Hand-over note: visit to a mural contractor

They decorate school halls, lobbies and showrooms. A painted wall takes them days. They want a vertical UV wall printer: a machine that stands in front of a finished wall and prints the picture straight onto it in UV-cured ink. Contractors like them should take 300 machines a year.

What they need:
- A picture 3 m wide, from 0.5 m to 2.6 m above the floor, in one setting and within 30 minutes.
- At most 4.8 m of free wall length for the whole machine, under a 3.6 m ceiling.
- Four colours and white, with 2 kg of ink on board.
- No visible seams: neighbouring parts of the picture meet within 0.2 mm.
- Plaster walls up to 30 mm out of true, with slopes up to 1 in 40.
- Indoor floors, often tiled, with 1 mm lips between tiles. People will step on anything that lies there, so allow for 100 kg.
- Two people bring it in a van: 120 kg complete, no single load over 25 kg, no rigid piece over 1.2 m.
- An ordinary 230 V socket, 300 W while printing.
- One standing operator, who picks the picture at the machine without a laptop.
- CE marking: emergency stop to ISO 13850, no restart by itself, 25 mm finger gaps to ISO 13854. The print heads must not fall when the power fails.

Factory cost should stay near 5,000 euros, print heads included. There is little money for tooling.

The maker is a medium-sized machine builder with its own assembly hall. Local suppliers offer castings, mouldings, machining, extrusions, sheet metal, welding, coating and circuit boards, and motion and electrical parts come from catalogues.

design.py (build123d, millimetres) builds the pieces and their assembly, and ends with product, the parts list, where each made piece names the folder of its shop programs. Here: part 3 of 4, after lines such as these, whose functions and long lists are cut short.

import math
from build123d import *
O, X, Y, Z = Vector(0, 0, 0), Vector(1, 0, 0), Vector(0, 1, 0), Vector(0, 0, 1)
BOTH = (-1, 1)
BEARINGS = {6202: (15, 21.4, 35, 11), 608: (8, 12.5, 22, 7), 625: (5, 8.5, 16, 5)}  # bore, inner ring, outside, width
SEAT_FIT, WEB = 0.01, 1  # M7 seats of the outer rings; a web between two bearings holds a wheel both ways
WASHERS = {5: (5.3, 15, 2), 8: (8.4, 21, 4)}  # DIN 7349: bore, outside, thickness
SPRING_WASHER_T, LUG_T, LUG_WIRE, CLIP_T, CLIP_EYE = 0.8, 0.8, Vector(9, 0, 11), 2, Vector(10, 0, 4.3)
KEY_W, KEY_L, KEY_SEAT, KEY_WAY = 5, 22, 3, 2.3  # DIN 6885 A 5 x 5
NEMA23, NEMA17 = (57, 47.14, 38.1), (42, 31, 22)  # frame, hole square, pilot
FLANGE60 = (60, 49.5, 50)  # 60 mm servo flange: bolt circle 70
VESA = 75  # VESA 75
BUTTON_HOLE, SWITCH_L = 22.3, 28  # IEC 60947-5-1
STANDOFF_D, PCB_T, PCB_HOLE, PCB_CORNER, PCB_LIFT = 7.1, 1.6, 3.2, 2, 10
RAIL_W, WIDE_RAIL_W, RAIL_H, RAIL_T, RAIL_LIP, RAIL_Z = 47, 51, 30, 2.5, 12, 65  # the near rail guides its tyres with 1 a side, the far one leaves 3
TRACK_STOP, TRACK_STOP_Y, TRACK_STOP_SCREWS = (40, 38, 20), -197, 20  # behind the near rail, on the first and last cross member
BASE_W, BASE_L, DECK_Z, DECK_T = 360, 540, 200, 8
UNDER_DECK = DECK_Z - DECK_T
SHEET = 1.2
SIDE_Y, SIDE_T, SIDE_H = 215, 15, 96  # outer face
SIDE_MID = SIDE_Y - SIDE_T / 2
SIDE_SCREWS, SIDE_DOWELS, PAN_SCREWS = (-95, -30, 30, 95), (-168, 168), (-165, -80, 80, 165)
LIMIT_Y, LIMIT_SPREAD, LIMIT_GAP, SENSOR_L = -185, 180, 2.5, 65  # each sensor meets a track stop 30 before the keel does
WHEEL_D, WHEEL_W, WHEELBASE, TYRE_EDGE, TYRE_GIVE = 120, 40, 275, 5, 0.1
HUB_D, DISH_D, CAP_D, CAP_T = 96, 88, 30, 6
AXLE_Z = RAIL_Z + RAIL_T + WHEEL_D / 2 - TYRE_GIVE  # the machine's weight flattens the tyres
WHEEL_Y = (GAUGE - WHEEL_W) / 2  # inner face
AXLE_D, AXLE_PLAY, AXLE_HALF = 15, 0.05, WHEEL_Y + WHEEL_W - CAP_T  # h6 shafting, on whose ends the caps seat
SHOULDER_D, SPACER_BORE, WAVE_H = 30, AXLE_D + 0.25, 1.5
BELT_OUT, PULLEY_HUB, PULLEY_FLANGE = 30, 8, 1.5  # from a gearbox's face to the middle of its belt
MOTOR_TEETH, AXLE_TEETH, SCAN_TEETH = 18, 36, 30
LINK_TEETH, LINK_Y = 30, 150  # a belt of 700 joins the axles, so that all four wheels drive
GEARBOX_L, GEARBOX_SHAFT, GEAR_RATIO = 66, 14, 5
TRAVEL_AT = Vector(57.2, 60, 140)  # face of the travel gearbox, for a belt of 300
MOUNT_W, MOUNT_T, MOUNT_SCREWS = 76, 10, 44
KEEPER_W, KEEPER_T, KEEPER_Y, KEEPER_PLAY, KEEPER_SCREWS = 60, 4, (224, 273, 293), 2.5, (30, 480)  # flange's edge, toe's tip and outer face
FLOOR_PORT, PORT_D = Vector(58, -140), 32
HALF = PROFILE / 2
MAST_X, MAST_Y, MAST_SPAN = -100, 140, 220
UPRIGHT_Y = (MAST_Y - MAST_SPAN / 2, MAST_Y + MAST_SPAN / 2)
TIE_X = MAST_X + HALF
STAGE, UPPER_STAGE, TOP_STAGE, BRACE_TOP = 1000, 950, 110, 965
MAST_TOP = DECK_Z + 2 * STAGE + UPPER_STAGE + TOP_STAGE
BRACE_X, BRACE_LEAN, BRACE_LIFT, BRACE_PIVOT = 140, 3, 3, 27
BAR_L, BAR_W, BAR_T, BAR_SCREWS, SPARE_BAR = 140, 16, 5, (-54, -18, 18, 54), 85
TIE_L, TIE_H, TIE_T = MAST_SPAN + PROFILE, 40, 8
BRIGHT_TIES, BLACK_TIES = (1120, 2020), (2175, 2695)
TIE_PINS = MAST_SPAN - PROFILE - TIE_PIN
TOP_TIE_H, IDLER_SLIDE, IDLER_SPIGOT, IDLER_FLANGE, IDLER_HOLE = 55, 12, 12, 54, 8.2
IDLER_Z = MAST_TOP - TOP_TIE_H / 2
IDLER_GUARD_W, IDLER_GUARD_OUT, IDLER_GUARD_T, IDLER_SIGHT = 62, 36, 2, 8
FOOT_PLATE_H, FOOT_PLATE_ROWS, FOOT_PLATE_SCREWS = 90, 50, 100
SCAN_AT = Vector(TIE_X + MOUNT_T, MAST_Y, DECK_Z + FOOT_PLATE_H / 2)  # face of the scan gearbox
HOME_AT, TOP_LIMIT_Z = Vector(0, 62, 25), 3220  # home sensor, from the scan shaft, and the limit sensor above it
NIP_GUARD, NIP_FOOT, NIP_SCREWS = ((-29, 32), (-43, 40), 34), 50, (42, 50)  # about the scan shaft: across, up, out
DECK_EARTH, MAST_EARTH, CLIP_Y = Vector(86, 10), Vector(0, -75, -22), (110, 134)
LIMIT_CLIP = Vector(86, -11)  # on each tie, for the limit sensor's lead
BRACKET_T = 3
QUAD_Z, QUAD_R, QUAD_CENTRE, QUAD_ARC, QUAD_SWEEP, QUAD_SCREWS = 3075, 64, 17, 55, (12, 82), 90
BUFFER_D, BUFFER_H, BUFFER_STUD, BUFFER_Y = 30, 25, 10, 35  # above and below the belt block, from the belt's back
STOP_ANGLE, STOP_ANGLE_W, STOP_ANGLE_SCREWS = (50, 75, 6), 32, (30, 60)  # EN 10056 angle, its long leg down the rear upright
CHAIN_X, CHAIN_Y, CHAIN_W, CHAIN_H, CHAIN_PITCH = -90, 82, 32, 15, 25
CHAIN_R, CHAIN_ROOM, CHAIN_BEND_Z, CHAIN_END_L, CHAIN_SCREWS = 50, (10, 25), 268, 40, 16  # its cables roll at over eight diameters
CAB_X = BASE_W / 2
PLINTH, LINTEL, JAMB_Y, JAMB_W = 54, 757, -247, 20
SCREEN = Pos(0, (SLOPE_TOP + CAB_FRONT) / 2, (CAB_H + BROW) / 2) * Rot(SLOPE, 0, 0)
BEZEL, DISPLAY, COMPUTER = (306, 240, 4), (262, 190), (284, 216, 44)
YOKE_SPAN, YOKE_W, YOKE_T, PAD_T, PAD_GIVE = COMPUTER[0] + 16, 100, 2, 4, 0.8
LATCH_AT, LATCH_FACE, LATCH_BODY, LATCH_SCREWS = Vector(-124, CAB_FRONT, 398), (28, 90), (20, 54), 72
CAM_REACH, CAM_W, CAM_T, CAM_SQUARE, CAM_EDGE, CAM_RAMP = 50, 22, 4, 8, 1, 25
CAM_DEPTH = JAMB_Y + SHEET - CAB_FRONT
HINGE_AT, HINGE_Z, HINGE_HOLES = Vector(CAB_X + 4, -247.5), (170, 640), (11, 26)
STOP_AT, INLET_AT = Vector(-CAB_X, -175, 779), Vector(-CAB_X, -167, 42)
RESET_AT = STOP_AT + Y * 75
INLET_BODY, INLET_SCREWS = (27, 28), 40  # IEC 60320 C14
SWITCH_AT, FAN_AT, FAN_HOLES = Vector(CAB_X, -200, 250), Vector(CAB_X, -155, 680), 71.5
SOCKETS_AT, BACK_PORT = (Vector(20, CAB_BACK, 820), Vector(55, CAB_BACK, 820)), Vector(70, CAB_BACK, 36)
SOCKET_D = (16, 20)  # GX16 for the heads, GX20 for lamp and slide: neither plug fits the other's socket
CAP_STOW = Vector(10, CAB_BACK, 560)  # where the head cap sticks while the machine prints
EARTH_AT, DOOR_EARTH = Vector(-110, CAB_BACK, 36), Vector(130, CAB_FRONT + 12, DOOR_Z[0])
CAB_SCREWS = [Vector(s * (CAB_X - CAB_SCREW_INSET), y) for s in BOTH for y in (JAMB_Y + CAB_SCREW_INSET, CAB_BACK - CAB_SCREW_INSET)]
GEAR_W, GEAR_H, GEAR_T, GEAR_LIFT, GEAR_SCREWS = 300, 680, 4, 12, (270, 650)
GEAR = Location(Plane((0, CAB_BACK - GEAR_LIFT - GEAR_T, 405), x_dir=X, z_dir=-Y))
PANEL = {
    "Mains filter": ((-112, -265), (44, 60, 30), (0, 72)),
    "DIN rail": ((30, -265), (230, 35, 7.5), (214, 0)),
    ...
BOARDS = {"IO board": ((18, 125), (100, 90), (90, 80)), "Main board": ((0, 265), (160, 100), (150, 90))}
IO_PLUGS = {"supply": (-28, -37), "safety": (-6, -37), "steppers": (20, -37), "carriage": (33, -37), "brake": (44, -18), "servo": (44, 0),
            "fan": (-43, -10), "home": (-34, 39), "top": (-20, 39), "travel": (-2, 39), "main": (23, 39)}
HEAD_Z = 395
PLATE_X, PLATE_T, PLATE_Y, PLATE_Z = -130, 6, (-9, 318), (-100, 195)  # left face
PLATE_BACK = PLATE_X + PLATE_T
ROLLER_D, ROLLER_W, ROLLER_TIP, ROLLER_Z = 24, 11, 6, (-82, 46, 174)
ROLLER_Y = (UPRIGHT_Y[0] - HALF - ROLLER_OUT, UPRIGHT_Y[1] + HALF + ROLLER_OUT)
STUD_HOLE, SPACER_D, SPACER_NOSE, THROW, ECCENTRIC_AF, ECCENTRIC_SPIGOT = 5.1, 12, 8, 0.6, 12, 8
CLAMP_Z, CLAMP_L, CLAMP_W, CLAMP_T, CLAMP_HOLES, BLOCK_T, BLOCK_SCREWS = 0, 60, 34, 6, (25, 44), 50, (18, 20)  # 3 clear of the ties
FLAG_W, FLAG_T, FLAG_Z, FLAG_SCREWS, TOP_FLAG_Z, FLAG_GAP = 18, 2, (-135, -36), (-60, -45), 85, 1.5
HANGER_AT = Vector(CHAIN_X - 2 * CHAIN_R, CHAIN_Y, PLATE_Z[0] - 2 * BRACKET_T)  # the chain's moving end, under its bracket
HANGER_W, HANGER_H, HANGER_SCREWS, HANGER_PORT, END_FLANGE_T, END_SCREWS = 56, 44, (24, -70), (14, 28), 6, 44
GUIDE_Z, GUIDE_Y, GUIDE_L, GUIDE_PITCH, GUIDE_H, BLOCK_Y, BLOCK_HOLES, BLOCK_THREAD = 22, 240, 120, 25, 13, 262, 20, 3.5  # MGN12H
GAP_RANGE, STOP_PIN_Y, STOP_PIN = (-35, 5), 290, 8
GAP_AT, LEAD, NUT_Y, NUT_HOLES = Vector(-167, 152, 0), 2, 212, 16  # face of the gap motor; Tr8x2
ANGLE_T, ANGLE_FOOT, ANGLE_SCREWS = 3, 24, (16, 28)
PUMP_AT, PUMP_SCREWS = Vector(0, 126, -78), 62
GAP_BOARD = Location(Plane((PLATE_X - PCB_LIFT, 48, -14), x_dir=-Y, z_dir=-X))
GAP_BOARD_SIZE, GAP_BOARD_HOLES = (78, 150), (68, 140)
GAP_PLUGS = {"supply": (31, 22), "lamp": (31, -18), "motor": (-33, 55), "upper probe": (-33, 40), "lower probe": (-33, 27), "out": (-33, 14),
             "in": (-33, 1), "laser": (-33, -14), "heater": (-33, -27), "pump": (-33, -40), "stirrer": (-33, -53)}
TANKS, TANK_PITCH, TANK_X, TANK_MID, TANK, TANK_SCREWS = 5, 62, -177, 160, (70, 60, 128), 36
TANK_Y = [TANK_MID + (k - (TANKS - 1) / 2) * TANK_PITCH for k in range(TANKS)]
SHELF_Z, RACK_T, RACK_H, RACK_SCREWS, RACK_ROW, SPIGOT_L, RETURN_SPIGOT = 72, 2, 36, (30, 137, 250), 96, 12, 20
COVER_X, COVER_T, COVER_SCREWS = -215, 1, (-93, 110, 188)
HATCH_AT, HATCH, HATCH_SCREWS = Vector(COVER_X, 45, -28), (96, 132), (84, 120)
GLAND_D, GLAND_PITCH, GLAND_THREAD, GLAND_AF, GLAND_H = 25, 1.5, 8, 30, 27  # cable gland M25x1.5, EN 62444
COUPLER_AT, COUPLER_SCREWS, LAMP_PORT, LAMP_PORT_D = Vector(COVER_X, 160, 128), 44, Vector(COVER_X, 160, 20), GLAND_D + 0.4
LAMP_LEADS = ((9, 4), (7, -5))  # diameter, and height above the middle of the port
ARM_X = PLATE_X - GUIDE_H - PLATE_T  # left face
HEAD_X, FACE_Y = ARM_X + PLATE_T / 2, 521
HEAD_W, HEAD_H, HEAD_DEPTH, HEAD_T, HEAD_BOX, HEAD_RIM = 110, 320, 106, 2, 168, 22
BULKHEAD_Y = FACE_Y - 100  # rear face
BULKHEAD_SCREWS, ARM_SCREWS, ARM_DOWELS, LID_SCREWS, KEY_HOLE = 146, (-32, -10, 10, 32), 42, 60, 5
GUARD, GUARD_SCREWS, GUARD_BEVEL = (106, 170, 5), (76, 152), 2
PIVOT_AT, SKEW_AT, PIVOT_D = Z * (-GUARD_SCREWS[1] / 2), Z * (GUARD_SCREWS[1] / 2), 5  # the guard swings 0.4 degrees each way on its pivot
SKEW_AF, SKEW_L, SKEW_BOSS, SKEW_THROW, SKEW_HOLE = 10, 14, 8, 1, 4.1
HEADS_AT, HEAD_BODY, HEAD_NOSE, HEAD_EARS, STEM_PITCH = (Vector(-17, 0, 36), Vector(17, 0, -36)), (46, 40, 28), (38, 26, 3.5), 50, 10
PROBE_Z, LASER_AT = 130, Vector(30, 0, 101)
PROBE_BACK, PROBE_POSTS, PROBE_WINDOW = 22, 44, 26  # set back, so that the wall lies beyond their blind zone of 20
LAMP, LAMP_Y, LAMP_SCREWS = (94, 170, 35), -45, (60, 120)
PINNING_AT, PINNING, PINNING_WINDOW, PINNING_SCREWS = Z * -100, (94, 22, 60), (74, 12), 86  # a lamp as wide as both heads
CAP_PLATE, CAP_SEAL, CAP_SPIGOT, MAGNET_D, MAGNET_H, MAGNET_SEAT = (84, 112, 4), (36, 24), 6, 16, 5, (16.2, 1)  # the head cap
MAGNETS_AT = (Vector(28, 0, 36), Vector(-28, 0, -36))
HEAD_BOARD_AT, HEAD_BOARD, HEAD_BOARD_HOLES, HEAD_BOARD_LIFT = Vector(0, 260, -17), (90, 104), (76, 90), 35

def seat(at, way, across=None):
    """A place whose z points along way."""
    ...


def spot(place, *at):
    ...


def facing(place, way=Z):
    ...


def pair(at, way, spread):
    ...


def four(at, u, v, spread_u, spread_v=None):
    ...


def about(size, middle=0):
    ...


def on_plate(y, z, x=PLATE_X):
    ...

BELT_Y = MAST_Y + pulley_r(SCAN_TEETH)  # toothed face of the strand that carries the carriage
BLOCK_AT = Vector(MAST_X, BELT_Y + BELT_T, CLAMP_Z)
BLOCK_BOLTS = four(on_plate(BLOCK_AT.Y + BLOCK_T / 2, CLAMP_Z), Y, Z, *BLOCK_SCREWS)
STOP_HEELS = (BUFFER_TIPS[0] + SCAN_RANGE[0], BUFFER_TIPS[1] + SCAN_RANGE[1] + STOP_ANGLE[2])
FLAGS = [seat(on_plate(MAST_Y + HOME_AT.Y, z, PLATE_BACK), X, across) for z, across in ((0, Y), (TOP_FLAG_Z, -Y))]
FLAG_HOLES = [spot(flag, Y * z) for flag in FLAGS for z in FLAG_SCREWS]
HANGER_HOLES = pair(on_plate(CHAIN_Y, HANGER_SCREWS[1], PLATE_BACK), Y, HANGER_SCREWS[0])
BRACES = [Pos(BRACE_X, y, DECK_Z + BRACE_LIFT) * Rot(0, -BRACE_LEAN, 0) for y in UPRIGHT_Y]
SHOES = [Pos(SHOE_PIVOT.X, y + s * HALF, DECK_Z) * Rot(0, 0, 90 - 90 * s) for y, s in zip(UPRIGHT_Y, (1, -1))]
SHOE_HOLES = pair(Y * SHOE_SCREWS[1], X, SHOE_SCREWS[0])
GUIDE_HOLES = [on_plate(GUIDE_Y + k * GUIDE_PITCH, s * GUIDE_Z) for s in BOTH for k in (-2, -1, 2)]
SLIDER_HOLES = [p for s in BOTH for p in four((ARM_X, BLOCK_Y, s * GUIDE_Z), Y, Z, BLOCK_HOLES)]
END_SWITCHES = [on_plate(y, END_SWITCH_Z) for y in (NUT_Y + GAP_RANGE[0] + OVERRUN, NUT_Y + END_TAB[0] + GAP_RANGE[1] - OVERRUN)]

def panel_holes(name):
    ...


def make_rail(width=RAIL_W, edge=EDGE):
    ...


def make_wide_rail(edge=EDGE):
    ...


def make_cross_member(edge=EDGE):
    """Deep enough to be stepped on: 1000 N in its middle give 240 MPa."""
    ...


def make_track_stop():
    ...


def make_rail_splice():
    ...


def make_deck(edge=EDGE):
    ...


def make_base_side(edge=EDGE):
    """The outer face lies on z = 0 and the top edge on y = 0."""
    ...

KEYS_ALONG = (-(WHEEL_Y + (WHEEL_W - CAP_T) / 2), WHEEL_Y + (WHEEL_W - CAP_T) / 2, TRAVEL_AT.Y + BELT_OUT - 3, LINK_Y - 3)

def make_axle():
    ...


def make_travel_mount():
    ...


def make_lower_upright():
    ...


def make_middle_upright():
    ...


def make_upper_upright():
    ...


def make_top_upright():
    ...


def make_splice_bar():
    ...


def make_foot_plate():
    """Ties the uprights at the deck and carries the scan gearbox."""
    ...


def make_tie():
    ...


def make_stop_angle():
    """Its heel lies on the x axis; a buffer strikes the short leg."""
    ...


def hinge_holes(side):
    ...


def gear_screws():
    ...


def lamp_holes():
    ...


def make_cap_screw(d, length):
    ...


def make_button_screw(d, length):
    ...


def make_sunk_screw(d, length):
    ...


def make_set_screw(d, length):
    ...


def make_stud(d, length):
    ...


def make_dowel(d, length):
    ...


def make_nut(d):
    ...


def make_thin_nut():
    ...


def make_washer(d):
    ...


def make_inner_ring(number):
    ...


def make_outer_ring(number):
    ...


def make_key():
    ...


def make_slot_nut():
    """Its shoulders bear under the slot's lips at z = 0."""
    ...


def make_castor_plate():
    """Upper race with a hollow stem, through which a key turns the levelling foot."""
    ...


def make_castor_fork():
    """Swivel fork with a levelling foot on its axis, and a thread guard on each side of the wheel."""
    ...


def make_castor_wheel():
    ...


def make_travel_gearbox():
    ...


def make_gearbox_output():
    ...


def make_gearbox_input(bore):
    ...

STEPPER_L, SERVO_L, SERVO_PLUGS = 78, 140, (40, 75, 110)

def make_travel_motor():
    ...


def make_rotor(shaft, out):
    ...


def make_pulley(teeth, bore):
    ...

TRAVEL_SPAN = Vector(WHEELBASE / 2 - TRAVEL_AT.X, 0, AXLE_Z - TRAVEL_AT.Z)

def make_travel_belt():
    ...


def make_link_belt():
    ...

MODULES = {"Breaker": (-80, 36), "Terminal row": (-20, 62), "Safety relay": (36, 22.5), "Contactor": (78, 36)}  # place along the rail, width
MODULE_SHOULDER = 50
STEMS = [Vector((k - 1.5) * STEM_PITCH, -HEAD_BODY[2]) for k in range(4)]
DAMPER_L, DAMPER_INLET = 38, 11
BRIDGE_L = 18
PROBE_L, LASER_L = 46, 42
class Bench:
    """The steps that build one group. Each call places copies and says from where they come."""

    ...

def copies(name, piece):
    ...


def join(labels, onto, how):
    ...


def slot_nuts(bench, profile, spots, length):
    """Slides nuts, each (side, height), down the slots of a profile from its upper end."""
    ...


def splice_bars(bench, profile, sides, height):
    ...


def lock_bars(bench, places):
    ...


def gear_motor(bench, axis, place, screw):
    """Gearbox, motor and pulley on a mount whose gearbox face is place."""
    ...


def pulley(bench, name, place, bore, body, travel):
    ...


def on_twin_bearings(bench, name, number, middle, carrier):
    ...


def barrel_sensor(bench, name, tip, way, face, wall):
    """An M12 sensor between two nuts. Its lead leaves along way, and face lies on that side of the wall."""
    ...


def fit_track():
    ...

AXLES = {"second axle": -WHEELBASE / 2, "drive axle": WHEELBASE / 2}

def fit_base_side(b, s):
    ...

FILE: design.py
def fit_base(b):
    b.put("Deck", Pos(Z * DECK_Z))
    fit_base_side(b, -1)
    for body, x in AXLES.items():
        b.put("Axle", seat((x, 0, AXLE_Z), Y, Z), Y, 550, body)
    b.put("Key", seat((WHEELBASE / 2, KEYS_ALONG[2], AXLE_Z + AXLE_D / 2 - KEY_SEAT), Z, Y), Z, 10, "drive axle")
    pulley(b, "Axle pulley", seat(TRAVEL_AT + TRAVEL_SPAN, Y, Z), AXLE_D, "drive axle", 210)
    for body, x in AXLES.items():
        b.put("Key", seat((x, KEYS_ALONG[3], AXLE_Z + AXLE_D / 2 - KEY_SEAT), Z, Y), Z, 10, body)
        pulley(b, "Link pulley", seat((x, LINK_Y - BELT_OUT, AXLE_Z), Y, Z), AXLE_D, body, 150)
    drive = Bench("machine")
    drive.put("Travel mount", seat(TRAVEL_AT, Y))
    gear_motor(drive, "travel", seat(TRAVEL_AT, Y), 4)
    b.mount("travel drive", drive, -Z, 100)
    in_slots = pair((TRAVEL_AT.X, TRAVEL_AT.Y + MOUNT_T / 2, DECK_Z), X, MOUNT_SCREWS)
    b.fasten("Washer M5", in_slots, Z)
    b.fasten("Cap screw M5x20", [q + Z * WASHERS[5][2] for q in in_slots], Z)
    b.lay(b.copy("Travel belt", seat(TRAVEL_AT + Y * BELT_OUT, Y, TRAVEL_SPAN)))  # a closed belt, slipped over the axle's free end
    b.lay(b.copy("Link belt", seat((-WHEELBASE / 2, LINK_Y, AXLE_Z), Y, X)))  # it slides on with its two pulleys
    fit_base_side(b, 1)
    for k in (1, 2):  # a light push fit under the wave washers, so that the axle slides out for a new belt
        join([f"Inner ring 6202-{k}", f"Inner ring 6202-{k + 2}"], [f"Axle-{k}"], "press")


def fit_wheels(b):
    for body, x in AXLES.items():
        for s, key in zip(BOTH, KEYS_ALONG):
            way, wheel = Y * s, Bench(body)
            place = seat((x, s * WHEEL_Y, AXLE_Z), way, Z)
            b.put("Wheel spacer", place * Pos(Z * (SIDE_Y - WHEEL_Y)), way, 60, body)
            b.put("Wave washer", place * Pos(Z * -WAVE_H), way, 60, body)
            b.put("Key", seat((x, key, AXLE_Z + AXLE_D / 2 - KEY_SEAT), Z, Y), Z, 10, body)
            hub = wheel.put("Wheel hub", place)
            join(wheel.put("Tyre", place, way), hub, "overmould")
            b.mount(f"{body} wheel {s:+}", wheel, way, 60)
            b.put("Hub cap", place * Pos(Z * (WHEEL_W - CAP_T)), way, 20, body)
            b.fasten("Sunk screw M5x16", [spot(place, Z * WHEEL_W)], way, body)  # set with thread-locking compound
    pan = Bench("machine")
    pan.put("Base pan", Pos(Z * PAN_Z))
    for tip in LIMIT_TIPS:
        barrel_sensor(pan, "Limit sensor", tip, Z, Vector(tip.X, tip.Y, PAN_Z + SHEET), SHEET)
    b.mount("base pan", pan, -Z, 130)
    b.fasten("Button screw M4x10", [Vector(x, s * SIDE_MID, PAN_Z) for x in PAN_SCREWS for s in BOTH], -Z)


PAN_Z = UNDER_DECK - SIDE_H - SHEET
LIMIT_TIPS = pair((0, LIMIT_Y, RAIL_Z + TRACK_STOP[2] + LIMIT_GAP), X, LIMIT_SPREAD)


def fit_mast(b):
    foot_rows, top_rows, quad_rows = about(FOOT_PLATE_ROWS, SCAN_AT.Z), about(TOP_TIE_H - 25, IDLER_Z), about(QUAD_SCREWS, QUAD_Z)
    stop_rows, stop_face = [heel - down for heel in STOP_HEELS for down in STOP_ANGLE_SCREWS], UPRIGHT_Y[1] - HALF
    for y, inward in zip(UPRIGHT_Y, (Y, -Y)):
        nuts = [(X, z) for z in foot_rows + BRIGHT_TIES + BLACK_TIES + quad_rows + top_rows] + [(inward, z) for z in stop_rows if y > MAST_Y]
        foot, bars = DECK_Z, []
        for stage, length, spliced in (("Lower", STAGE, (-X, inward)), ("Middle", STAGE, (-X, inward)), ("Upper", UPPER_STAGE, (inward,)), ("Top", TOP_STAGE, ())):
            place = Pos(MAST_X, y, foot)
            b.put(f"{stage} upright", place, Z, 100)
            lock_bars(b, bars)
            if foot == DECK_Z:
                b.fasten("Cap screw M8x30", [Vector(MAST_X, y, UNDER_DECK)], -Z)
            slot_nuts(b, place, [(side, z - foot) for side, z in nuts if 0 < z - foot < length], length)
            bars = splice_bars(b, place, spliced, length) if spliced else []
            foot += length
    b.put("Stop angle", [Pos(MAST_X, stop_face, heel) * Rot(180, 0, 0) for heel in STOP_HEELS], -X)
    b.fasten("Button screw M6x16", [Vector(MAST_X, stop_face - STOP_ANGLE[2], z) for z in stop_rows], -Y)

    def tie_screws(rows, thick, name="Cap screw M6x20"):
        b.fasten(name, [Vector(TIE_X + thick, y, z) for y in UPRIGHT_Y for z in rows], X)

    def hang_tie(name, place, thick):
        """The uprights are drawn in against its dowels while its screws are tightened."""
        tie, z = Bench("machine"), place.position.Z
        plate = tie.put(name, place)
        join(tie.put("Dowel 5x16", [seat(q, -X) for q in pair((TIE_X + thick, MAST_Y, z), Y, TIE_PINS)], -X, 25), plate, "press")
        b.mount(f"tie at {z:g}", tie, X, 40)

    hang_tie("Foot plate", seat(SCAN_AT, -X), MOUNT_T)
    tie_screws(foot_rows, MOUNT_T)
    b.fasten("Cap screw M5x20", pair((TIE_X + MOUNT_T / 2, MAST_Y, UNDER_DECK), Y, FOOT_PLATE_SCREWS), -Z)
    for name, heights in (("Bright tie", BRIGHT_TIES), ("Black tie", BLACK_TIES)):
        for z in heights:
            hang_tie(name, seat((TIE_X, MAST_Y, z), X), TIE_T)
    tie_screws(BRIGHT_TIES + BLACK_TIES, TIE_T)
    hang_tie("Top tie", seat((TIE_X, MAST_Y, IDLER_Z), X), MOUNT_T)
    tie_screws(top_rows, MOUNT_T)
    gear_motor(b, "scan", seat(SCAN_AT, -X), 5)

    for name, y in zip(("Black quadrant", "Bright quadrant"), UPRIGHT_Y):
        b.put(name, Pos(TIE_X, y, QUAD_Z), X)
    tie_screws(quad_rows, BRACKET_T, "Button screw M6x12")
    centre = spot(BRACES[0].inverse(), TIE_X + QUAD_CENTRE, UPRIGHT_Y[0], QUAD_Z)
    in_arcs = about(2 * math.sqrt(QUAD_ARC ** 2 - centre.X ** 2), centre.Z)
    for brace, shoe, inward in zip(BRACES, SHOES, (Y, -Y)):
        strut, bars = Bench("machine"), []
        for k, name in enumerate(("Brace", "Brace", "Upper brace")):
            place = brace * Pos(Z * (k * STAGE))
            strut.put(name, place, facing(brace), 100)
            lock_bars(strut, bars)
            if not k:
                slot_nuts(strut, brace, [(inward, BRACE_PIVOT)], STAGE)
            bars = splice_bars(strut, place, (X,), STAGE) if k < 2 else []
        slot_nuts(strut, brace, [(Y, z) for z in in_arcs], 2 * STAGE + BRACE_TOP)
        if inward.Y < 0:
            lock_bars(strut, splice_bars(strut, place, (-Y,), BRACE_TOP - SPARE_BAR))  # parked for a further stage
        b.put("Brace foot", shoe, Z)
        b.fasten("Button screw M6x10", [spot(shoe, h + Z * BRACKET_T) for h in SHOE_HOLES], Z)
        b.mount(f"brace at {brace.position.Y:g}", strut, X, 120)
        b.fasten("Button screw M6x12", [spot(brace, inward * (HALF + BRACKET_T) + Z * BRACE_PIVOT)], inward)
        b.fasten("Button screw M6x12", [spot(brace, 0, HALF + BRACKET_T, z) for z in in_arcs], Y)

    place, width = seat((MAST_X, MAST_Y, IDLER_Z), -X), BEARINGS[608][3] + WEB / 2
    idler = on_twin_bearings(Bench("idler"), "Idler", 608, place.position, "machine")
    b.put("Idler guard", place * Pos(Z * -HALF), -X)
    b.put("Idler spacer", place * Pos(Z * (IDLER_GUARD_T - HALF)), -X)
    b.mount("idler", idler, -X, 60)
    b.fasten("Cap screw M8x55", [spot(place, Z * width)], -X)
    b.fasten("Washer M8", [spot(place, Z * -(HALF + MOUNT_T))], X)
    b.fasten("Lock nut M8", [spot(place, Z * -(HALF + MOUNT_T + WASHERS[8][2]))], X)
    b.fasten("Cap screw M5x30", [Vector(TIE_X + MOUNT_T / 2, MAST_Y, IDLER_Z - IDLER_SPIGOT / 2 - 30)], -Z)
    b.lay(b.copy("Scan belt", seat(SCAN_AT - X * BELT_OUT, X, Z)))
    barrel_sensor(b, "Home sensor", HOME_TIP, X, SCAN_AT + HOME_AT, MOUNT_T)
    b.put("Pulley guard", Pos(SCAN_AT - X * MOUNT_T), -X)
    b.fasten("Button screw M4x8", pair(SCAN_AT + Vector(-MOUNT_T - SHEET, NIP_SCREWS[0]), Z, NIP_SCREWS[1]), -X)
    clips = [seat((TIE_X + TIE_T, y + CLIP_EYE.X, BRIGHT_TIES[1]), X, -Y) for y in CLIP_Y]
    clips += [seat((TIE_X + TIE_T, MAST_Y, z), X) * Pos(LIMIT_CLIP) for z in BRIGHT_TIES + BLACK_TIES]
    b.put("Cable clip", clips, X, 20)
    b.fasten("Button screw M4x8", [spot(clip, Z * CLIP_T) for clip in clips], X)
    earth_point(b, Pos(DECK_EARTH + Z * DECK_Z), 2, "Button screw M4x8")
    earth_point(b, seat(SCAN_AT + MAST_EARTH, X), 1, "Button screw M4x8")


HOME_TIP = SCAN_AT + HOME_AT + X * (PLATE_BACK + FLAG_T + FLAG_GAP - SCAN_AT.X)
TOP_TIP = Vector(HOME_TIP.X, HOME_TIP.Y, TOP_LIMIT_Z)
FACE = Vector(HEAD_X, FACE_Y)

DAMPERS = [Pos(FACE + HEADS_AT[0] + stem) for stem in STEMS] + [Pos(FACE + HEADS_AT[1] + stem) * Rot(0, 180, 0) for stem in STEMS[1:3]]
BRIDGE_AT = FACE + HEADS_AT[1] + Vector(0, -HEAD_BODY[2] - DAMPER_L, -DAMPER_INLET)
HEATER_AT, LAMP_PLACE = FACE + Vector(24, 0, 40), seat(FACE + Vector(-HEAD_W / 2, LAMP_Y), -X)
PINNING_PLACE = seat(FACE + PINNING_AT - Y * HEAD_T, -Y)


def barrel(bench, name, nut, at):
    bench.put(name, seat(at, Y), Y)
    bench.put(nut, seat(at, Y), Y, 20)
    bench.put(nut, seat(at - Y * HEAD_T, -Y), -Y, 120)


def fit_head():
    h = Bench("head", Z * HEAD_Z)
    shroud = h.put("Head shroud", Pos(FACE))
    join(h.fasten("Clinch nut M4", [FACE + q + X * HEAD_T for q in lamp_holes()], X), shroud, "press")
    plate, skew = Bench("head", Z * HEAD_Z), FACE + SKEW_AT - Y * HEAD_T
    guard = plate.put("Nozzle guard", Pos(FACE))
    join(plate.put("Dowel 5x10", seat(FACE + PIVOT_AT + Y * (GUARD[2] - 0.5), -Y), -Y, 20), guard, "press")
    h.mount("nozzle guard", plate, Y, 60)
    h.fasten("Button screw M4x6", four(FACE - Y * HEAD_T, X, Z, *GUARD_SCREWS), -Y)
    h.put("Skew eccentric", seat(skew - Z * SKEW_THROW, -Y), -Y, 120)
    h.fasten("Cap screw M4x20", [skew - Y * SKEW_L], -Y)
    h.unit({"Pinning lamp": None, "Pinning window": None}, PINNING_PLACE, -Y, 120)
    h.fasten("Button screw M3x8", pair(FACE + PINNING_AT, X, PINNING_SCREWS), Y)
    join(h.put("Head heater", Pos(HEATER_AT), -Y, 120), guard, "glue")
    barrel(h, "Cross laser", "Nut M12", FACE + LASER_AT)
    for s in BOTH:
        probe, at = Bench("head", Z * HEAD_Z), FACE + Vector(0, -PROBE_BACK, s * PROBE_Z)
        join(h.put("Standoff M5x22", [seat(q + Y * PROBE_BACK, -Y) for q in pair(at, X, PROBE_POSTS)], Y, 30), shroud, "press")
        probe.put("Probe plate", seat(at, -Y))
        barrel(probe, "Gap probe", "Nut M18", at)
        h.mount(f"probe {s:+}", probe, -Y, 120)
        h.fasten("Button screw M5x10", pair(at - Y * HEAD_T, X, PROBE_POSTS), -Y)
    heads = h.put("Print head", [Pos(FACE + at) for at in HEADS_AT], -Y, 120)
    h.fasten("Cap screw M3x8", [q for at in HEADS_AT for q in pair(FACE + at - Y * 4, Z, HEAD_EARS)], -Y)
    dampers = h.put("Damper", DAMPERS, -Y, 120)
    join(dampers[:4], heads, "press")
    join(dampers[4:] + h.put("Stem cap", [Pos(FACE + HEADS_AT[1] + stem) for stem in STEMS[::3]], -Y, 120), heads[1:], "press")
    join(dampers[4:], h.put("Ink bridge", Pos(BRIDGE_AT), -Y, 60), "press")
    arm, middle = Bench("head", Z * HEAD_Z), Vector(HEAD_X, BULKHEAD_Y + PLATE_T / 2)
    blade = arm.put("Head arm", Pos())
    join(arm.put("Dowel 3x12", [seat(q, -Y) for q in pair(middle + Y * (PLATE_T / 2), Z, ARM_DOWELS)], Y, 20), blade, "press")
    arm.put("Bulkhead", Pos(HEAD_X, BULKHEAD_Y), Y, 30)
    arm.fasten("Cap screw M3x16", [middle + Vector(0, PLATE_T / 2, z) for z in ARM_SCREWS], Y)
    h.mount("head arm", arm, -Y, 30)
    for s in BOTH:
        h.fasten("Button screw M3x8", pair(middle + X * (s * HEAD_W / 2), Z, BULKHEAD_SCREWS), X * s)
    for s in BOTH:
        h.put("Head lid", Pos(FACE + Z * (s * HEAD_BOX / 2)) * Rot(0, 90 - 90 * s, 0), -Y, 120)
        h.fasten("Button screw M3x8", pair(middle + Z * (s * (HEAD_BOX / 2 + HEAD_T)), X, LID_SCREWS), Z * s)
    h.unit({"UV lamp": None, "Lamp window": None}, LAMP_PLACE, -X)
    h.fasten("Cap screw M4x35", [FACE + q - X * (LAMP[2] - 5) for q in lamp_holes()], -X)
    return h


def fit_carriage():
    c = Bench("carriage", Z * HEAD_Z)
    plate = c.put("Carriage plate", Pos())
    join(c.put("Dowel 8x24", seat(on_plate(STOP_PIN_Y, 0, PLATE_BACK), -X), -X), plate, "press")
    for k, (y, z) in enumerate((y, z) for y in ROLLER_Y for z in ROLLER_Z):
        roller = on_twin_bearings(Bench(f"roller {k + 1}", Z * HEAD_Z), "Roller", 625, Vector(MAST_X, y, z), "carriage")
        c.put(*(("Eccentric", seat((PLATE_BACK, y, z - THROW), X)) if y < MAST_Y else ("Roller spacer", seat((PLATE_BACK, y, z), X))), X, 30)
        c.mount(roller.body, roller, X, 30)
    studs = [on_plate(y, z) for y in ROLLER_Y for z in ROLLER_Z]
    c.fasten("Cap screw M5x45", [q + X * (MAST_X + ROLLER_W / 2 - PLATE_X) for q in studs], X)
    c.fasten("Washer M5", studs, -X)
    c.fasten("Lock nut M5", [q - X * WASHERS[5][2] for q in studs], -X)
    c.put("Home flag", FLAGS, X)
    c.put("Chain bracket", Pos(), -Z)
    c.fasten("Button screw M4x8", [q + X * FLAG_T for q in FLAG_HOLES] + [q + X * BRACKET_T for q in HANGER_HOLES], X)
    c.unit({"Guide rail": None, "Guide block": "head"}, [seat(on_plate(GUIDE_Y, s * GUIDE_Z), -X, Y) for s in BOTH], -X)
    c.fasten("Cap screw M3x8", [q - X * 3.5 for q in GUIDE_HOLES], -X)
    c.put("End switch", [seat(q, -X) for q in END_SWITCHES], -X)
    c.fasten("Cap screw M3x10", [q - X * 4 for q in END_SWITCHES], -X)
    c.mount("head unit", fit_head(), -X, 120)
    c.fasten("Spring washer", SLIDER_HOLES, -X, "head")
    c.fasten("Cap screw M3x10", [q - X * SPRING_WASHER_T for q in SLIDER_HOLES], -X, "head")

    drive, motor, nut = Bench("carriage", Z * HEAD_Z), seat(GAP_AT, Y), Vector(GAP_AT.X, NUT_Y)
    drive.put("Motor angle", Pos(GAP_AT))
    drive.unit({"Gap motor": None, "Lead screw": "gap screw", "Lead nut": "head"}, motor, -Y, 110)
    drive.fasten("Button screw M3x6", four(GAP_AT + Y * ANGLE_T, X, Z, NEMA17[1]), Y)
    drive.put("Nut angle", Pos(nut), Y, 50, "head")
    drive.fasten("Cap screw M3x6", pair(nut + Y * ANGLE_T, Z, NUT_HOLES), Y, "head")
    c.mount("gap drive", drive, -X, 100)
    for y, x, body in ((GAP_AT.Y, PLATE_X, None), (NUT_Y, ARM_X, "head")):
        c.fasten("Button screw M4x8", pair((x - ANGLE_T, y + ANGLE_SCREWS[0]), Z, ANGLE_SCREWS[1]), -X, body)
    c.put("Ink pump", PUMP, -X, 100)
    c.fasten("Button screw M3x6", [spot(PUMP, q) for q in pair(Z * 2, X, PUMP_SCREWS)], -X)
    board_on_pillars(c, "Gap board", GAP_BOARD, four(GAP_BOARD.position, Y, Z, *GAP_BOARD_HOLES), -X)
    at = HEAD_BOARD_AT + X * (ARM_X - HEAD_BOARD_LIFT)
    board = board_on_pillars(c, "Head board", Pos(at), four(at, Y, Z, *HEAD_BOARD_HOLES), -X, HEAD_BOARD_LIFT, "head")
    for k, name in enumerate(("Colour ribbon", "White ribbon")):
        c.lay(c.copy(name, Pos(), "head"))
        join(board + [f"Print head-{k + 1}"], [f"{name}-1"], "press")  # pushed into sprung sockets

    c.put("Tank rack", Pos(), -X, 120)
    c.fasten("Button screw M4x8", [on_plate(y, RACK_ROW, PLATE_X - RACK_T) for y in RACK_SCREWS], -X)
    for names, row in ((("White tank", "White cap"), TANK_Y[:1]), (("Ink tank", "Tank cap"), TANK_Y[1:])):
        c.put(names[0], [Pos(TANK_X, y, SHELF_Z) for y in row], Z, 150)
        c.put(names[1], [Pos(TANK_X, y, SHELF_Z + TANK[2]) for y in row], Z, 30)
    c.fasten("Button screw M4x8", [q for y in TANK_Y for q in pair((TANK_X, y, SHELF_Z - RACK_T), Y, TANK_SCREWS)], -Z)
    return c


PUMP = seat(PUMP_AT + X * PLATE_X, -X)


def board_on_pillars(bench, name, place, spots, way, lift=PCB_LIFT, body=None):
    bench.put(f"Pillar M3x{lift}", [seat(q - way * lift, way) for q in spots], way, 60, body)
    board = bench.put(name, place, way, 150, body)
    bench.fasten("Button screw M3x6", [q + way * PCB_T for q in spots], way, body)
    return board


def hang_carriage(b):
    b.mount("carriage", fit_carriage(), Z, MAST_TOP - HEAD_Z + HEAD_H / 2 + 10)
    barrel_sensor(b, "Limit sensor", TOP_TIP, X, Vector(SCAN_AT.X, TOP_TIP.Y, TOP_TIP.Z), MOUNT_T)
    c, anchor = Bench("carriage", Z * HEAD_Z), Bench("carriage", Z * HEAD_Z)
    c.steps = b.steps
    anchor.put("Belt block", Pos(BLOCK_AT))
    for s in BOTH:
        anchor.fasten("Buffer", [BLOCK_AT + Vector(0, BUFFER_Y, s * CLAMP_L / 2)], Z * s)
    c.mount("belt block", anchor, X, 320)
    c.fasten("Cap screw M5x16", BLOCK_BOLTS, -X)
    c.put("Belt clamp", Pos(MAST_X, BELT_Y, CLAMP_Z), X, 320)
    c.fasten("Cap screw M4x16", four((MAST_X, BELT_Y - CLAMP_T, CLAMP_Z), X, Z, *CLAMP_HOLES), -Y)
    b.lay(b.copy("Cable chain", Pos(CHAIN_X, CHAIN_Y, BRIGHT_TIES[1])), c.copy("Chain end", Pos(HANGER_AT)))
    b.fasten("Button screw M4x10", pair((TIE_X - 3, CHAIN_Y, BRIGHT_TIES[1]), Z, CHAIN_SCREWS), -X)
    c.fasten("Button screw M4x8", pair(HANGER_AT + Z * BRACKET_T, Y, END_SCREWS), Z)

    hood = Bench("carriage", Z * HEAD_Z)
    cover = hood.put("Carriage cover", Pos())
    hatch, coupler = four(HATCH_AT, Y, Z, *HATCH_SCREWS), pair(COUPLER_AT, Z, COUPLER_SCREWS)
    join(hood.fasten("Clinch nut M3", [q + X * COVER_T for q in hatch + coupler], X), cover, "press")
    hood.put("Lamp gland", seat(LAMP_PORT, -X), -X, 20)
    hood.fasten("Nut M25", [LAMP_PORT + X * COVER_T], X)
    join(hood.put("Gate trim", Pos(), X, 100), cover, "glue")
    hood.put("Hatch", seat(HATCH_AT, -X), -X, 20)
    hood.fasten("Button screw M3x6", [q - X * COVER_T for q in hatch], -X)
    hood.put("Lamp coupler", seat(COUPLER_AT, -X), -X, 20)
    hood.fasten("Button screw M3x6", [q - X * 3.5 for q in coupler], -X)
    c.mount("carriage cover", hood, -X, 130)
    for y, way in zip(PLATE_Y, (-Y, Y)):
        c.fasten("Button screw M3x8", [on_plate(y, z, PLATE_X + PLATE_T / 2) + way * COVER_T for z in COVER_SCREWS], way)


def fit_gear_plate():
    g = Bench("machine", Z * DECK_Z)
    g.put("Gear plate", GEAR)
    for name, (at, _, _) in PANEL.items():
        g.put(name, GEAR * Pos(*at), -Y, 150)
        g.fasten("Button screw M4x6", [spot(GEAR, Vector(at) + h + Z * 2) for h in panel_holes(name)], -Y)
    for name, (along, _) in MODULES.items():
        join(g.put(name, GEAR * Pos(*PANEL["DIN rail"][0]) * Pos(X * along), -Y, 150), ["DIN rail-1"], "snap")
    for name, (at, _, spread) in BOARDS.items():
        place = GEAR * Pos(*at, PCB_LIFT)
        board_on_pillars(g, name, place, [spot(place, q) for q in four(O, X, Y, *spread)], -Y)
    return g


def earth_stud(bench, place, sheet, lugs, way_in=()):
    join(bench.put("Stud M4x10", place, -facing(place), 20), sheet, "press")
    earth_point(bench, place * Pos(Z * SHEET), lugs, "Nut M4", way_in)


def earth_point(bench, face, lugs, fastener, way_in=()):
    for k, name in enumerate(["Lock washer", *["Earth lug"] * lugs, fastener]):
        bench.put(name, stacked(face, k), facing(face), 20)
        if way_in:
            bench.after(*way_in)


def stacked(face, k):
    return face * Pos(Z * (k * LUG_T)) * Rot(0, 0, 180 * k)


def fit_cabinet(b):
    k, doorway = Bench("machine", Z * DECK_Z), Y * -300
    shell = k.put("Cabinet shell", Pos())
    floor = k.put("Cabinet floor", Pos(), -Z, 70)
    join(floor + k.put("Cabinet hood", Pos(), Z, 200), shell, "weld")  # TIG, ground flush
    join(k.fasten("Clinch nut M4", [q - X * SHEET for q in hinge_holes(1)], -X), shell, "press")
    join(k.put("Standoff M5x12", [seat(q, -Y) for q in gear_screws()], Y, 20), shell, "press")
    earth_stud(k, seat(EARTH_AT, -Y), shell, 2, (Z * 70, doorway))
    join(k.put("Grommet", seat(BACK_PORT, Y), Y, 20), shell, "snap")
    join(k.put("Grommet", seat(FLOOR_PORT, -Z), -Z, 20), floor, "snap")
    computer = k.unit({"Touch computer": None, "Display": None}, SCREEN, facing(SCREEN), 70)
    join(computer[1:], computer, "glue")  # bonded by its maker
    yoke = Bench("machine", Z * DECK_Z)
    strap = yoke.put("Screen yoke", SCREEN)
    join(yoke.put("Yoke pad", [SCREEN * Pos(x, 0, PAD_GIVE - PAD_T - SHEET) for x in about(YOKE_SPAN - YOKE_T)], facing(SCREEN), 20), strap, "glue")
    k.mount("screen yoke", yoke, -facing(SCREEN), 60)
    k.after(Z * -150, doorway)
    k.fasten("Button screw M4x8", [spot(SCREEN, q) for q in four(Z * -(COMPUTER[2] + YOKE_T), X, Y, VESA)], -facing(SCREEN))
    k.after(Z * -150, doorway)
    k.put("Stop guard", seat(STOP_AT, -X), -X)
    k.unit({"Stop switch": None, "Stop mushroom": "stop button"}, seat(STOP_AT, -X), -X, 90)
    k.put("Reset button", seat(RESET_AT, -X), -X)
    k.put("Nut M22", [seat(q + X * SHEET, X) for q in (STOP_AT, RESET_AT)], X, 50)
    k.after(Z * -150, doorway)
    k.put("Main switch", seat(SWITCH_AT, X), X)
    k.put("Nut M22", seat(SWITCH_AT - X * SHEET, -X), -X, 40)
    join(k.fasten("Clinch nut M3", pair(INLET_AT + X * SHEET, Y, INLET_SCREWS), X), shell, "press")
    k.after(Vector(40, 0, 60), doorway)
    inlet = k.put("Mains inlet", seat(INLET_AT, -X), -X)
    k.fasten("Button screw M3x8", pair(INLET_AT - X * 3, Y, INLET_SCREWS), -X)
    join(k.put("Cord plug", seat(INLET_AT, -X), -X), inlet, "press")  # held by its contacts
    for kind, at, d in zip(("Round", "Power"), SOCKETS_AT, SOCKET_D):
        k.put(f"{kind} socket", seat(at, Y), Y)
        k.fasten(f"Nut M{d}", [at - Y * SHEET], -Y)
        k.after(Z * -150, doorway)
        k.put(f"{kind} plug", seat(at, Y), Y)
    k.put("Fan", seat(FAN_AT - X * SHEET, -X), -X)
    k.fasten("Button screw M4x30", four(FAN_AT, Y, Z, FAN_HOLES), X)
    k.fasten("Nut M4", four(FAN_AT - X * (SHEET + 25), Y, Z, FAN_HOLES), -X)  # set with thread-locking compound
    join(k.put("Door seal", Pos(-CAB_X, JAMB_Y), -Y, 40), shell, "glue")
    b.mount("cabinet", k, Z, 10)
    b.after(doorway)

    k = Bench("machine", Z * DECK_Z)
    k.steps = b.steps
    for s in BOTH:
        k.fasten("Button screw M6x10", [q + Z * SHEET for q in CAB_SCREWS if s * q.X > 0], Z)
        k.after(Z * 70, X * (-s * JAMB_W), doorway)
    k.mount("gear plate", fit_gear_plate(), -Y, 260)
    k.fasten("Button screw M5x10", [q - Y * (GEAR_LIFT + GEAR_T) for q in gear_screws()], -Y)
    d = Bench("door", Z * DECK_Z)
    door, latch = d.put("Door", Pos()), seat(LATCH_AT, -Y)
    join(d.fasten("Clinch nut M4", [q - X * SHEET for q in hinge_holes(-1)], -X), door, "press")
    earth_stud(d, Pos(DOOR_EARTH), door, 1)
    d.unit({"Latch": None, "Latch handle": "latch"}, latch, -Y, 50)
    d.fasten("Button screw M4x6", pair(LATCH_AT + Y * SHEET, Z, LATCH_SCREWS), Y)
    d.put("Latch cam", latch * Pos(Z * -(CAM_DEPTH + CAM_T)), Y, 20, "latch")
    d.fasten("Washer M5", [LATCH_AT + Y * (CAM_DEPTH + CAM_T)], Y, "latch")
    d.fasten("Button screw M5x10", [LATCH_AT + Y * (CAM_DEPTH + CAM_T + WASHERS[5][2])], Y, "latch")  # set with thread-locking compound
    k.mount("door", d, X, 16)
    k.after(doorway)
    k.unit({"Frame leaf": None, "Door leaf": "door"}, [Pos(HINGE_AT + Z * z) for z in HINGE_Z], X, 20)
    k.fasten("Button screw M4x8", [q + X * 3 for q in hinge_holes(1)], X)
    k.fasten("Button screw M4x8", [q + X * 3 for q in hinge_holes(-1)], X, "door")


def stow_head_cap(b):
    cap = Bench("machine", CAP_STOW + Z * DECK_Z)
    plate = cap.put("Cap plate", Pos(Y * MAGNET_H))
    join(cap.put("Cap seal", [Pos(at) for at in HEADS_AT], -Y, 30), plate, "glue")
    join(cap.put("Pot magnet", [seat(at, Y) for at in MAGNETS_AT], -Y, 30), ["Cabinet shell-1"], "magnet")
    cap.fasten("Button screw M4x8", [at + Y * (MAGNET_H + CAP_PLATE[2]) for at in MAGNETS_AT], Y)
    b.mount("head cap", cap, Y, 340)


def fit_all():
    track, machine = fit_track(), Bench("machine")
    fit_base(machine)
    fit_mast(machine)
    fit_wheels(machine)
    hang_carriage(machine)
    fit_cabinet(machine)
    stow_head_cap(machine)
    track.mount("machine", machine, Z, 60)
    for s in BOTH:
        track.put("Keeper", Pos(Z * UNDER_DECK) * Rot(0, 0, 90 - 90 * s), Y * s, 60, "machine")
        for t in BOTH:
            track.fasten("Button screw M6x10", [(t * KEEPER_SCREWS[0] / 2, s * KEEPER_SCREWS[1] / 2, UNDER_DECK - KEEPER_T)], -Z, "machine")
            track.after(X * (t * 40), Y * (s * 150))  # out between keeper and wheel
    return track.steps


# ================================================================ cables
def lead(d, corners, finish="black rubber"):
    """A cable along corners (body, point, radius), each rounded to a little over three diameters at least."""
    spots = [q for _, q, _ in corners]
    ways = [(b - a).normalized() for a, b in zip(spots, spots[1:])]
    through = [[corners[0][0], spots[0], ways[0]]]
    for (body, q, radius), m, n in zip(corners[1:], ways, ways[1:]):
        back = max(max(3.3 * d, radius) * math.tan(math.radians(m.get_angle(n)) / 2), d / 2)
        through += [[body, q - m * back, m], [body, q + n * back, n]]
    through.append([corners[-1][0], spots[-1], ways[-1]])
    return {"d": d, "finish": finish, "through": [[body, [round(v, 2) for v in q], [round(v, 3) for v in way]] for body, q, way in through]}


def on(body, *spots, radius=0):
    lift = Z * HEAD_Z * (body in ("carriage", "head"))
    return [(body, Vector(q) + lift, radius) for q in spots]


def terminal(name, k):
    """Where a wire meets a unit on the gear plate."""
    if name in MODULES:
        at = Vector(PANEL["DIN rail"][0]) + Vector(MODULES[name][0] + k[0], 32 * k[1], MODULE_SHOULDER)
    elif name in BOARDS:
        at = Vector(BOARDS[name][0]) + (Vector(*IO_PLUGS[k], PCB_LIFT + PCB_T) if name == "IO board" else Vector(*k, PCB_LIFT + 12))
    else:
        middle, (w, h, d), _ = PANEL[name]
        ledge = name.endswith(("supply", "driver"))
        at = Vector(middle) + (Vector((k - (int(w / 9.5) - 3) / 2) * 9.5, 7 - h / 2, d - 3) if ledge else Vector(0, k, d))
    return spot(GEAR, at) + Z * DECK_Z


def to_terminal(start, end):
    """Square runs across the cabinet at the depth of start, and in to end."""
    knee = Vector(start.X, start.Y, end.Z) if start.X < end.X else Vector(end.X, start.Y, start.Z)
    square = min(abs(start.X - end.X), abs(start.Z - end.Z)) > 48
    return [start, *[knee][:square], Vector(end.X, start.Y, end.Z), end]


def cabinet_cables():
    up, t, grey = Z * DECK_Z, terminal, "grey plastic"
    earth = "#6a9a20 plastic"
    jumpers = [
        (6, t("Mains filter", 22), t("Breaker", (0, 1)), 100, grey),
        (6, t("Breaker", (0, -1)), t("Terminal row", (-14, -1)), 80, grey),
        (6, t("Terminal row", (-22, 1)), t("Logic supply", 0), 108, grey),
        (6, t("Terminal row", (-8, 1)), t("Head supply", 0), 116, grey),
        (6, t("Terminal row", (14, -1)), t("Contactor", (0, -1)), 80, grey),
        (6, t("Contactor", (12, 1)), t("Servo drive", -65), 156, grey),
        (6, t("Contactor", (0, 1)), t("Lamp driver", 0), 190, grey),
        (6, t("Logic supply", 8), t("IO board", "supply"), 60, "red plastic"),
        (5, t("Servo drive", -50), t("Braking resistor", -60), 150, grey),
        (5, t("IO board", "safety"), t("Safety relay", (0, 1)), 134, "red plastic"),
        (4, t("Safety relay", (0, -1)), t("Contactor", (-12, -1)), 68, "red plastic"),
        (4, t("Safety relay", (-7, -1)), t("Servo drive", 30), 166, "black rubber"),
        (5, t("IO board", "steppers"), t("Stepper drive", 20), 100, "red plastic"),
        (4, t("IO board", "servo"), t("Servo drive", 45), 150, "black rubber"),
        (4, t("IO board", "main"), t("Main board", (18, -42)), 45, "black rubber"),
        (5, t("Logic supply", 6), t("Main board", (-42, -42)), 52, "red plastic"),
        (5, t("Head supply", 6), t("Main board", (-58, -42)), 60, "red plastic"),
        (5, t("Main board", (36, -42)), t("Stepper drive", 42), 108, "black rubber"),
        (5, t("Main board", (56, -42)), t("Servo drive", 63), 158, "black rubber"),
        (4, t("Main board", (-4, -42)), t("Lamp driver", 2), 70, "black rubber"),
    ]
    cables = [lead(d, on("machine", a, *to_terminal(Vector(a.X, GEAR.position.Y - level, a.Z), b)), finish) for d, a, b, level, finish in jumpers]

    def run(d, spots, end, finish="black rubber"):
        last = Vector(spots[-1])
        cables.append(lead(d, on("machine", *spots, (end.X, last.Y, end.Z), end), finish))

    inlet, switch, stop = INLET_AT + up + X * 24, SWITCH_AT + up - X * SWITCH_L, STOP_AT + up + X * SWITCH_L
    cables.append(lead(6, on("machine", inlet, inlet + X * 250, switch - X * 54 - Z * 4, switch - Z * 4), grey))
    run(6, [switch + Z * 4, switch + Z * 4 - X * 260], t("Mains filter", -22), grey)
    stud, bond = (spot(stacked(seat(EARTH_AT + up - Y * SHEET, -Y), k), LUG_WIRE) for k in (1, 2))
    run(3, [inlet + Z * 9, inlet + Z * 9 + X * 186], t("Terminal row", (0, -1)), earth)
    run(3, [stud, stud - Y * 90], t("Terminal row", (26, -1)), earth)
    door = spot(stacked(Pos(DOOR_EARTH + up + Z * SHEET), 1), LUG_WIRE)
    cables.append(lead(3, on("machine", bond, bond - Y * 60, (60, -215, 290), (70, -222, 450)) + on("door", door + Z * 180, door), earth))  # its loop lets the door open fully
    run(5, [stop, stop + X * 60], t("Safety relay", (-7, 1)))
    reset = RESET_AT + up + X * SWITCH_L
    run(4, [reset, reset + X * 40, reset + (100, -85, 0)], t("Safety relay", (7, 1)))
    fan = FAN_AT + up - X * (25 + SHEET)
    for s, finish in zip(BOTH, ("red plastic", "black plastic")):
        beside = Z * (1.25 * s)
        run(2, [fan + beside, fan + beside - X * (179 + 1.25 * s)], t("IO board", "fan") + beside, finish)
    for x, end in ((-40, t("Logic supply", 9)), (20, t("Main board", (-20, 40)))):
        run(5, [spot(SCREEN, x, -80, -COMPUTER[2]) + up, spot(SCREEN, x, -80, -COMPUTER[2] - 30) + up], end)
    for socket, x in zip(SOCKETS_AT, (20, 48)):
        run(6, [socket + up - Y * 9, socket + up - Y * 65], t("Main board", (x, 40)))
    run(5, [SOCKETS_AT[1] + up - Y * 9 + X * 4, SOCKETS_AT[1] + up - Y * 75 + X * 4], t("Lamp driver", 3), "red plastic")
    run(4, [SOCKETS_AT[1] + up - Y * 9 - X * 4, SOCKETS_AT[1] + up - Y * 98 - X * 4], t("IO board", "carriage"), "red plastic")
    rear = TRAVEL_AT - Y * (GEARBOX_L + STEPPER_L + 4)
    for x, k in ((-6, -40), (6, -15)):
        run(6, [rear + X * x, (rear.X + x, FLOOR_PORT.Y, rear.Z), (rear.X + x, FLOOR_PORT.Y, 240), (rear.X + x - 30, FLOOR_PORT.Y - 25, 320)], t("Stepper drive", k))
    for s, tip in zip(BOTH, LIMIT_TIPS):
        tail, rise = tip + Z * SENSOR_L, FLOOR_PORT + Vector(3 * s, -8)
        run(4, [tail, tail + Z * 18, rise + Z * (tail.Z + 18), rise + Z * 250, rise + Vector(0, -50, 320)], t("IO board", "travel") + X * (4 * s))
    port = BACK_PORT + up
    plugs = [SCAN_AT + Vector(GEARBOX_L + along, -FLANGE60[0] / 2 - 14) for along in SERVO_PLUGS]
    ends = ((7, (-6, 0, 5), 170, t("Servo drive", -35)), (4, (0, 0, -7), 104, t("IO board", "brake")), (6, (6, 0, 5), 180, t("Servo drive", 15)))
    for plug, (d, aside, deep, end) in zip(plugs, ends):
        run(d, [plug, plug - Y * 20, port + aside + Y * 30, port + aside - Y * (deep + 20)], end)
    sensor, aside = HOME_TIP + X * SENSOR_L, Vector(-7, 0, -5)
    run(4, [sensor, sensor + X * 25, sensor + (25, 0, 35), sensor + (25, -115, 35), port + aside + Y * 25, port + aside - Y * 130], t("IO board", "home"))
    sensor, down, beside = TOP_TIP + X * SENSOR_L, TIE_X + TIE_T + CLIP_EYE.Z, MAST_Y + LIMIT_CLIP.X + CLIP_EYE.X
    run(6, [sensor, sensor + X * 22, sensor + (22, 0, -50), (down, beside, 2990), (down, beside, 340), port + (0, 110, 70), port + Y * 45, port - Y * 150], t("IO board", "top"))
    deck, bond = (spot(stacked(Pos(DECK_EARTH + up), k), LUG_WIRE) for k in (1, 2))
    mast = spot(stacked(seat(SCAN_AT + MAST_EARTH, X), 1), LUG_WIRE)
    run(3, [deck, (deck.X, deck.Y, port.Z - 5), (deck.X, -115, port.Z - 5)], t("Terminal row", (20, -1)), earth)
    cables.append(lead(3, on("machine", bond, (bond.X, bond.Y, mast.Z + 2), mast + X * 25, mast), earth))
    plug = INLET_AT + up - X * 42
    cables.append(lead(7, on("machine", plug, plug - X * 26, (-262, -215, 150), (-275, -300, 105), (-290, -400, 85), (-310, -440, 5), (-380, -480, 5))))
    for socket, y, clip in zip(SOCKETS_AT[::-1], about(12, CHAIN_Y), CLIP_Y):
        top, low, x, at = BRIGHT_TIES[1] + 62 + y - CHAIN_Y, CHAIN_BEND_Z - CHAIN_R, HANGER_AT.X, socket + up + Y * 36
        mast = on("machine", at, (at.X, clip, at.Z), (at.X, clip, 1120), (down, clip, 1200), (down, clip, top), (CHAIN_X, y, top))
        bend = on("machine", (CHAIN_X, y, low), (x, y, low), radius=CHAIN_R - 0.5)
        if y > CHAIN_Y:
            board = HEAD_BOARD_AT + Vector(ARM_X - HEAD_BOARD_LIFT - 7, -HEAD_BOARD[0] / 2)
            tail = on("carriage", (x, y, -50), (x, 150, -50)) + on("head", board - Y * 25, board)
        else:
            plug, pad = to_gap_board("supply", x)
            tail = on("carriage", (x, y, plug.Z), plug, pad)
        cables.append(lead(6, mast + bend + tail))
    return cables


def to_gap_board(name, x):
    pad = spot(GAP_BOARD, *GAP_PLUGS[name], PCB_T)
    return Vector(x, pad.Y, pad.Z), pad


def carriage_cables():
    cables, outlet, gate = [], SHELF_Z - SPIGOT_L, PLATE_Y[1] + 14

    def to_damper(place, x, z, sag, beyond=0):
        end = spot(place, 0, -DAMPER_L - beyond, DAMPER_INLET)
        return on("carriage", (x, gate, z)) + on("head", (x, 368, z + sag), (end.X, 408, end.Z), end)

    for k, (y, damper) in enumerate(zip(TANK_Y[:0:-1], DAMPERS)):
        x, z = TANK_X + 5 * k, outlet - 16
        cables.append(lead(4, on("carriage", (TANK_X, y, outlet), (TANK_X, y, z), *[(x, y + 35, z)][:k]) + to_damper(damper, x, z, 22)))
    suck, push = (spot(PUMP, q) for q in pair((-15, 21, 16), Z, 14))
    y, z = TANK_Y[0], suck.Z + 16
    cables.append(lead(4, on("carriage", (TANK_X, y, outlet), (TANK_X, y, z), (TANK_X, 82, z), (suck.X, 112, z), suck + Z * 16, suck)))
    cables.append(lead(4, on("carriage", push, push + Z * 16, (-164, 172, z)) + to_damper(DAMPERS[5], -164, z, -28, BRIDGE_L)))
    back = TANK_X - RETURN_SPIGOT
    cables.append(lead(4, on("carriage", (back, y, outlet), (back, y, z - 6), (-172, 100, z - 6)) + to_damper(DAMPERS[4], -172, z - 6, -28, BRIDGE_L)))
    stirrer = Vector(TANK_X + RETURN_SPIGOT, y, SHELF_Z - 6)
    cables.append(lead(3, on("carriage", stirrer, stirrer - Z * 8, (-184, y + 12, 30), *to_gap_board("stirrer", -184))))
    motor, pump = GAP_AT + Vector(-8, -40, 12), spot(PUMP, 25, 0, 22)
    cables.append(lead(4, on("carriage", motor, motor - Y * 16, *to_gap_board("motor", motor.X))))
    cables.append(lead(3, on("carriage", pump, pump - Y * 12, (-176, 86, -78), *to_gap_board("pump", -176))))
    for name, switch, s, x in zip(("in", "out"), END_SWITCHES, BOTH, (-168, -180)):
        at = switch + Vector(-6, 6 * s, 12)
        cables.append(lead(3, on("carriage", at, at + Y * (11 * s), (x, at.Y + 11 * s, at.Z), (x, 100, at.Z), *to_gap_board(name, x))))
    for name, end, x, z, level in (("upper probe", FACE + Vector(0, -PROBE_BACK - PROBE_L, PROBE_Z), -152, 51, -164), ("laser", FACE + LASER_AT - Y * LASER_L, -146, 51, -196),
                                   ("lower probe", FACE + Vector(0, -PROBE_BACK - PROBE_L, -PROBE_Z), -178, -54, -204)):
        inside = on("carriage", (x, gate + 20, z), (x, 106, z), (level, 84, z), *to_gap_board(name, level))
        cables.append(lead(3, on("head", end, (end.X, 385, end.Z)) + inside))
    heater = HEATER_AT + Vector(0, -5, 13)
    cables.append(lead(3, on("head", heater, (heater.X, 405, heater.Z), (-140, 370, 75)) + on("carriage", (-157, gate, 51), (-157, 112, 51), (-208, 84, 51), *to_gap_board("heater", -208))))
    lamp, coupler = spot(LAMP_PLACE, LAMP[0] / 2, 75, 26), COUPLER_AT - X * 16
    cables.append(lead(8, on("head", lamp, lamp - Y * 20, (-262, 330, 100)) + on("carriage", coupler + Y * 50, coupler + Y * 10), "light grey plastic"))
    pinning, outlet = spot(PINNING_PLACE, -20, 3, PINNING[2]), spot(LAMP_PLACE, LAMP[0] / 2, -72, LAMP[2] / 2)
    behind = FACE_Y - HEAD_DEPTH - 16
    cables.append(lead(4, on("head", pinning, (pinning.X, behind, pinning.Z), (outlet.X, behind, outlet.Z), outlet)))
    loops = ([(-335, 140, -120), (-418, 136, -308), (-436, 66, -308), (-345, 100, -150)],  # spare length of the lamp's lead
             [(-316, 140, -110), (-368, 136, -262), (-384, 80, -262), (-318, 104, -120)])  # and of its fans'
    for (d, lift), hang in zip(LAMP_LEADS, loops):
        start, port = coupler + Z * lift, LAMP_PORT + Z * lift
        inner, bend = port + X * GLAND_THREAD, port + X * (GLAND_THREAD + 14)
        cables.append(lead(d, on("carriage", start - X * 10, start - X * (38 + lift), *hang, port - X * (GLAND_H + 21 + lift), inner)))
        cables.append(lead(4, on("carriage", inner, bend, *to_gap_board("lamp", bend.X))))
    return cables


if __name__ == "__main__":
    order = fit_all()
    assembly = Compound(children=[
        *copies("Rail", make_rail()),  # Rail
        *copies("Wide rail", make_wide_rail()),  # Wide rail
        *copies("Cross member", make_cross_member()),  # Cross member
        *copies("Stud M5x15", make_stud(5, 15)),  # Stud M5x15
        *copies("Castor plate", make_castor_plate()),  # Castor plate
        *copies("Castor fork", make_castor_fork()),  # Castor fork
        *copies("Castor wheel", make_castor_wheel()),  # Castor wheel
        *copies("Thin nut M12", make_thin_nut()),  # Thin nut M12
        *copies("Nut M4", make_nut(4)),  # Nut M4
        *copies("Button screw M4x10", make_button_screw(4, 10)),  # Button screw M4x10
        *copies("Rail splice", make_rail_splice()),  # Rail splice
        *copies("Nut M5", make_nut(5)),  # Nut M5
        *copies("Track stop", make_track_stop()),  # Track stop
        *copies("Sunk screw M5x30", make_sunk_screw(5, 30)),  # Sunk screw M5x30
        *copies("Deck", make_deck()),  # Deck
        *copies("Base side", make_base_side()),  # Base side
        *copies("Inner ring 6202", make_inner_ring(6202)),  # Inner ring 6202
        *copies("Outer ring 6202", make_outer_ring(6202)),  # Outer ring 6202
        *copies("Dowel 5x16", make_dowel(5, 16)),  # Dowel 5x16
        *copies("Sunk screw M5x20", make_sunk_screw(5, 20)),  # Sunk screw M5x20
        *copies("Axle", make_axle()),  # Axle
        *copies("Key", make_key()),  # Key

        *copies("Axle pulley", make_pulley(AXLE_TEETH, AXLE_D)),  # Axle pulley
        *copies("Link pulley", make_pulley(LINK_TEETH, AXLE_D)),  # Link pulley
        *copies("Set screw M4x6", make_set_screw(4, 6)),  # Set screw M4x6
        *copies("Travel mount", make_travel_mount()),  # Travel mount
        *copies("Travel gearbox", make_travel_gearbox()),  # Travel gearbox
        *copies("Travel gearbox output", make_gearbox_output()),  # Travel gearbox output
        *copies("Travel gearbox input", make_gearbox_input(8)),  # Travel gearbox input
        *copies("Cap screw M5x20", make_cap_screw(5, 20)),  # Cap screw M5x20
        *copies("Travel motor", make_travel_motor()),  # Travel motor
        *copies("Travel rotor", make_rotor(8, 21)),  # Travel rotor
        *copies("Cap screw M4x16", make_cap_screw(4, 16)),  # Cap screw M4x16
        *copies("Cap screw M3x10", make_cap_screw(3, 10)),  # Cap screw M3x10
        *copies("Travel pulley", make_pulley(MOTOR_TEETH, GEARBOX_SHAFT)),  # Travel pulley
        *copies("Washer M5", make_washer(5)),  # Washer M5
        *copies("Travel belt", make_travel_belt()),  # Travel belt
        *copies("Link belt", make_link_belt()),  # Link belt
        *copies("Lower upright", make_lower_upright()),  # Lower upright
        *copies("Cap screw M8x30", make_cap_screw(8, 30)),  # Cap screw M8x30
        *copies("Slot nut", make_slot_nut()),  # Slot nut
        *copies("Splice bar", make_splice_bar()),  # Splice bar
        *copies("Middle upright", make_middle_upright()),  # Middle upright
        *copies("Set screw M6x10", make_set_screw(6, 10)),  # Set screw M6x10
        *copies("Upper upright", make_upper_upright()),  # Upper upright
        *copies("Top upright", make_top_upright()),  # Top upright
        *copies("Stop angle", make_stop_angle()),  # Stop angle
        *copies("Button screw M6x16", make_button_screw(6, 16)),  # Button screw M6x16
        *copies("Foot plate", make_foot_plate()),  # Foot plate
        *copies("Cap screw M6x20", make_cap_screw(6, 20)),  # Cap screw M6x20
        *copies("Bright tie", make_tie()),  # Bright tie
        *copies("Black tie", make_tie()),  # Black tie
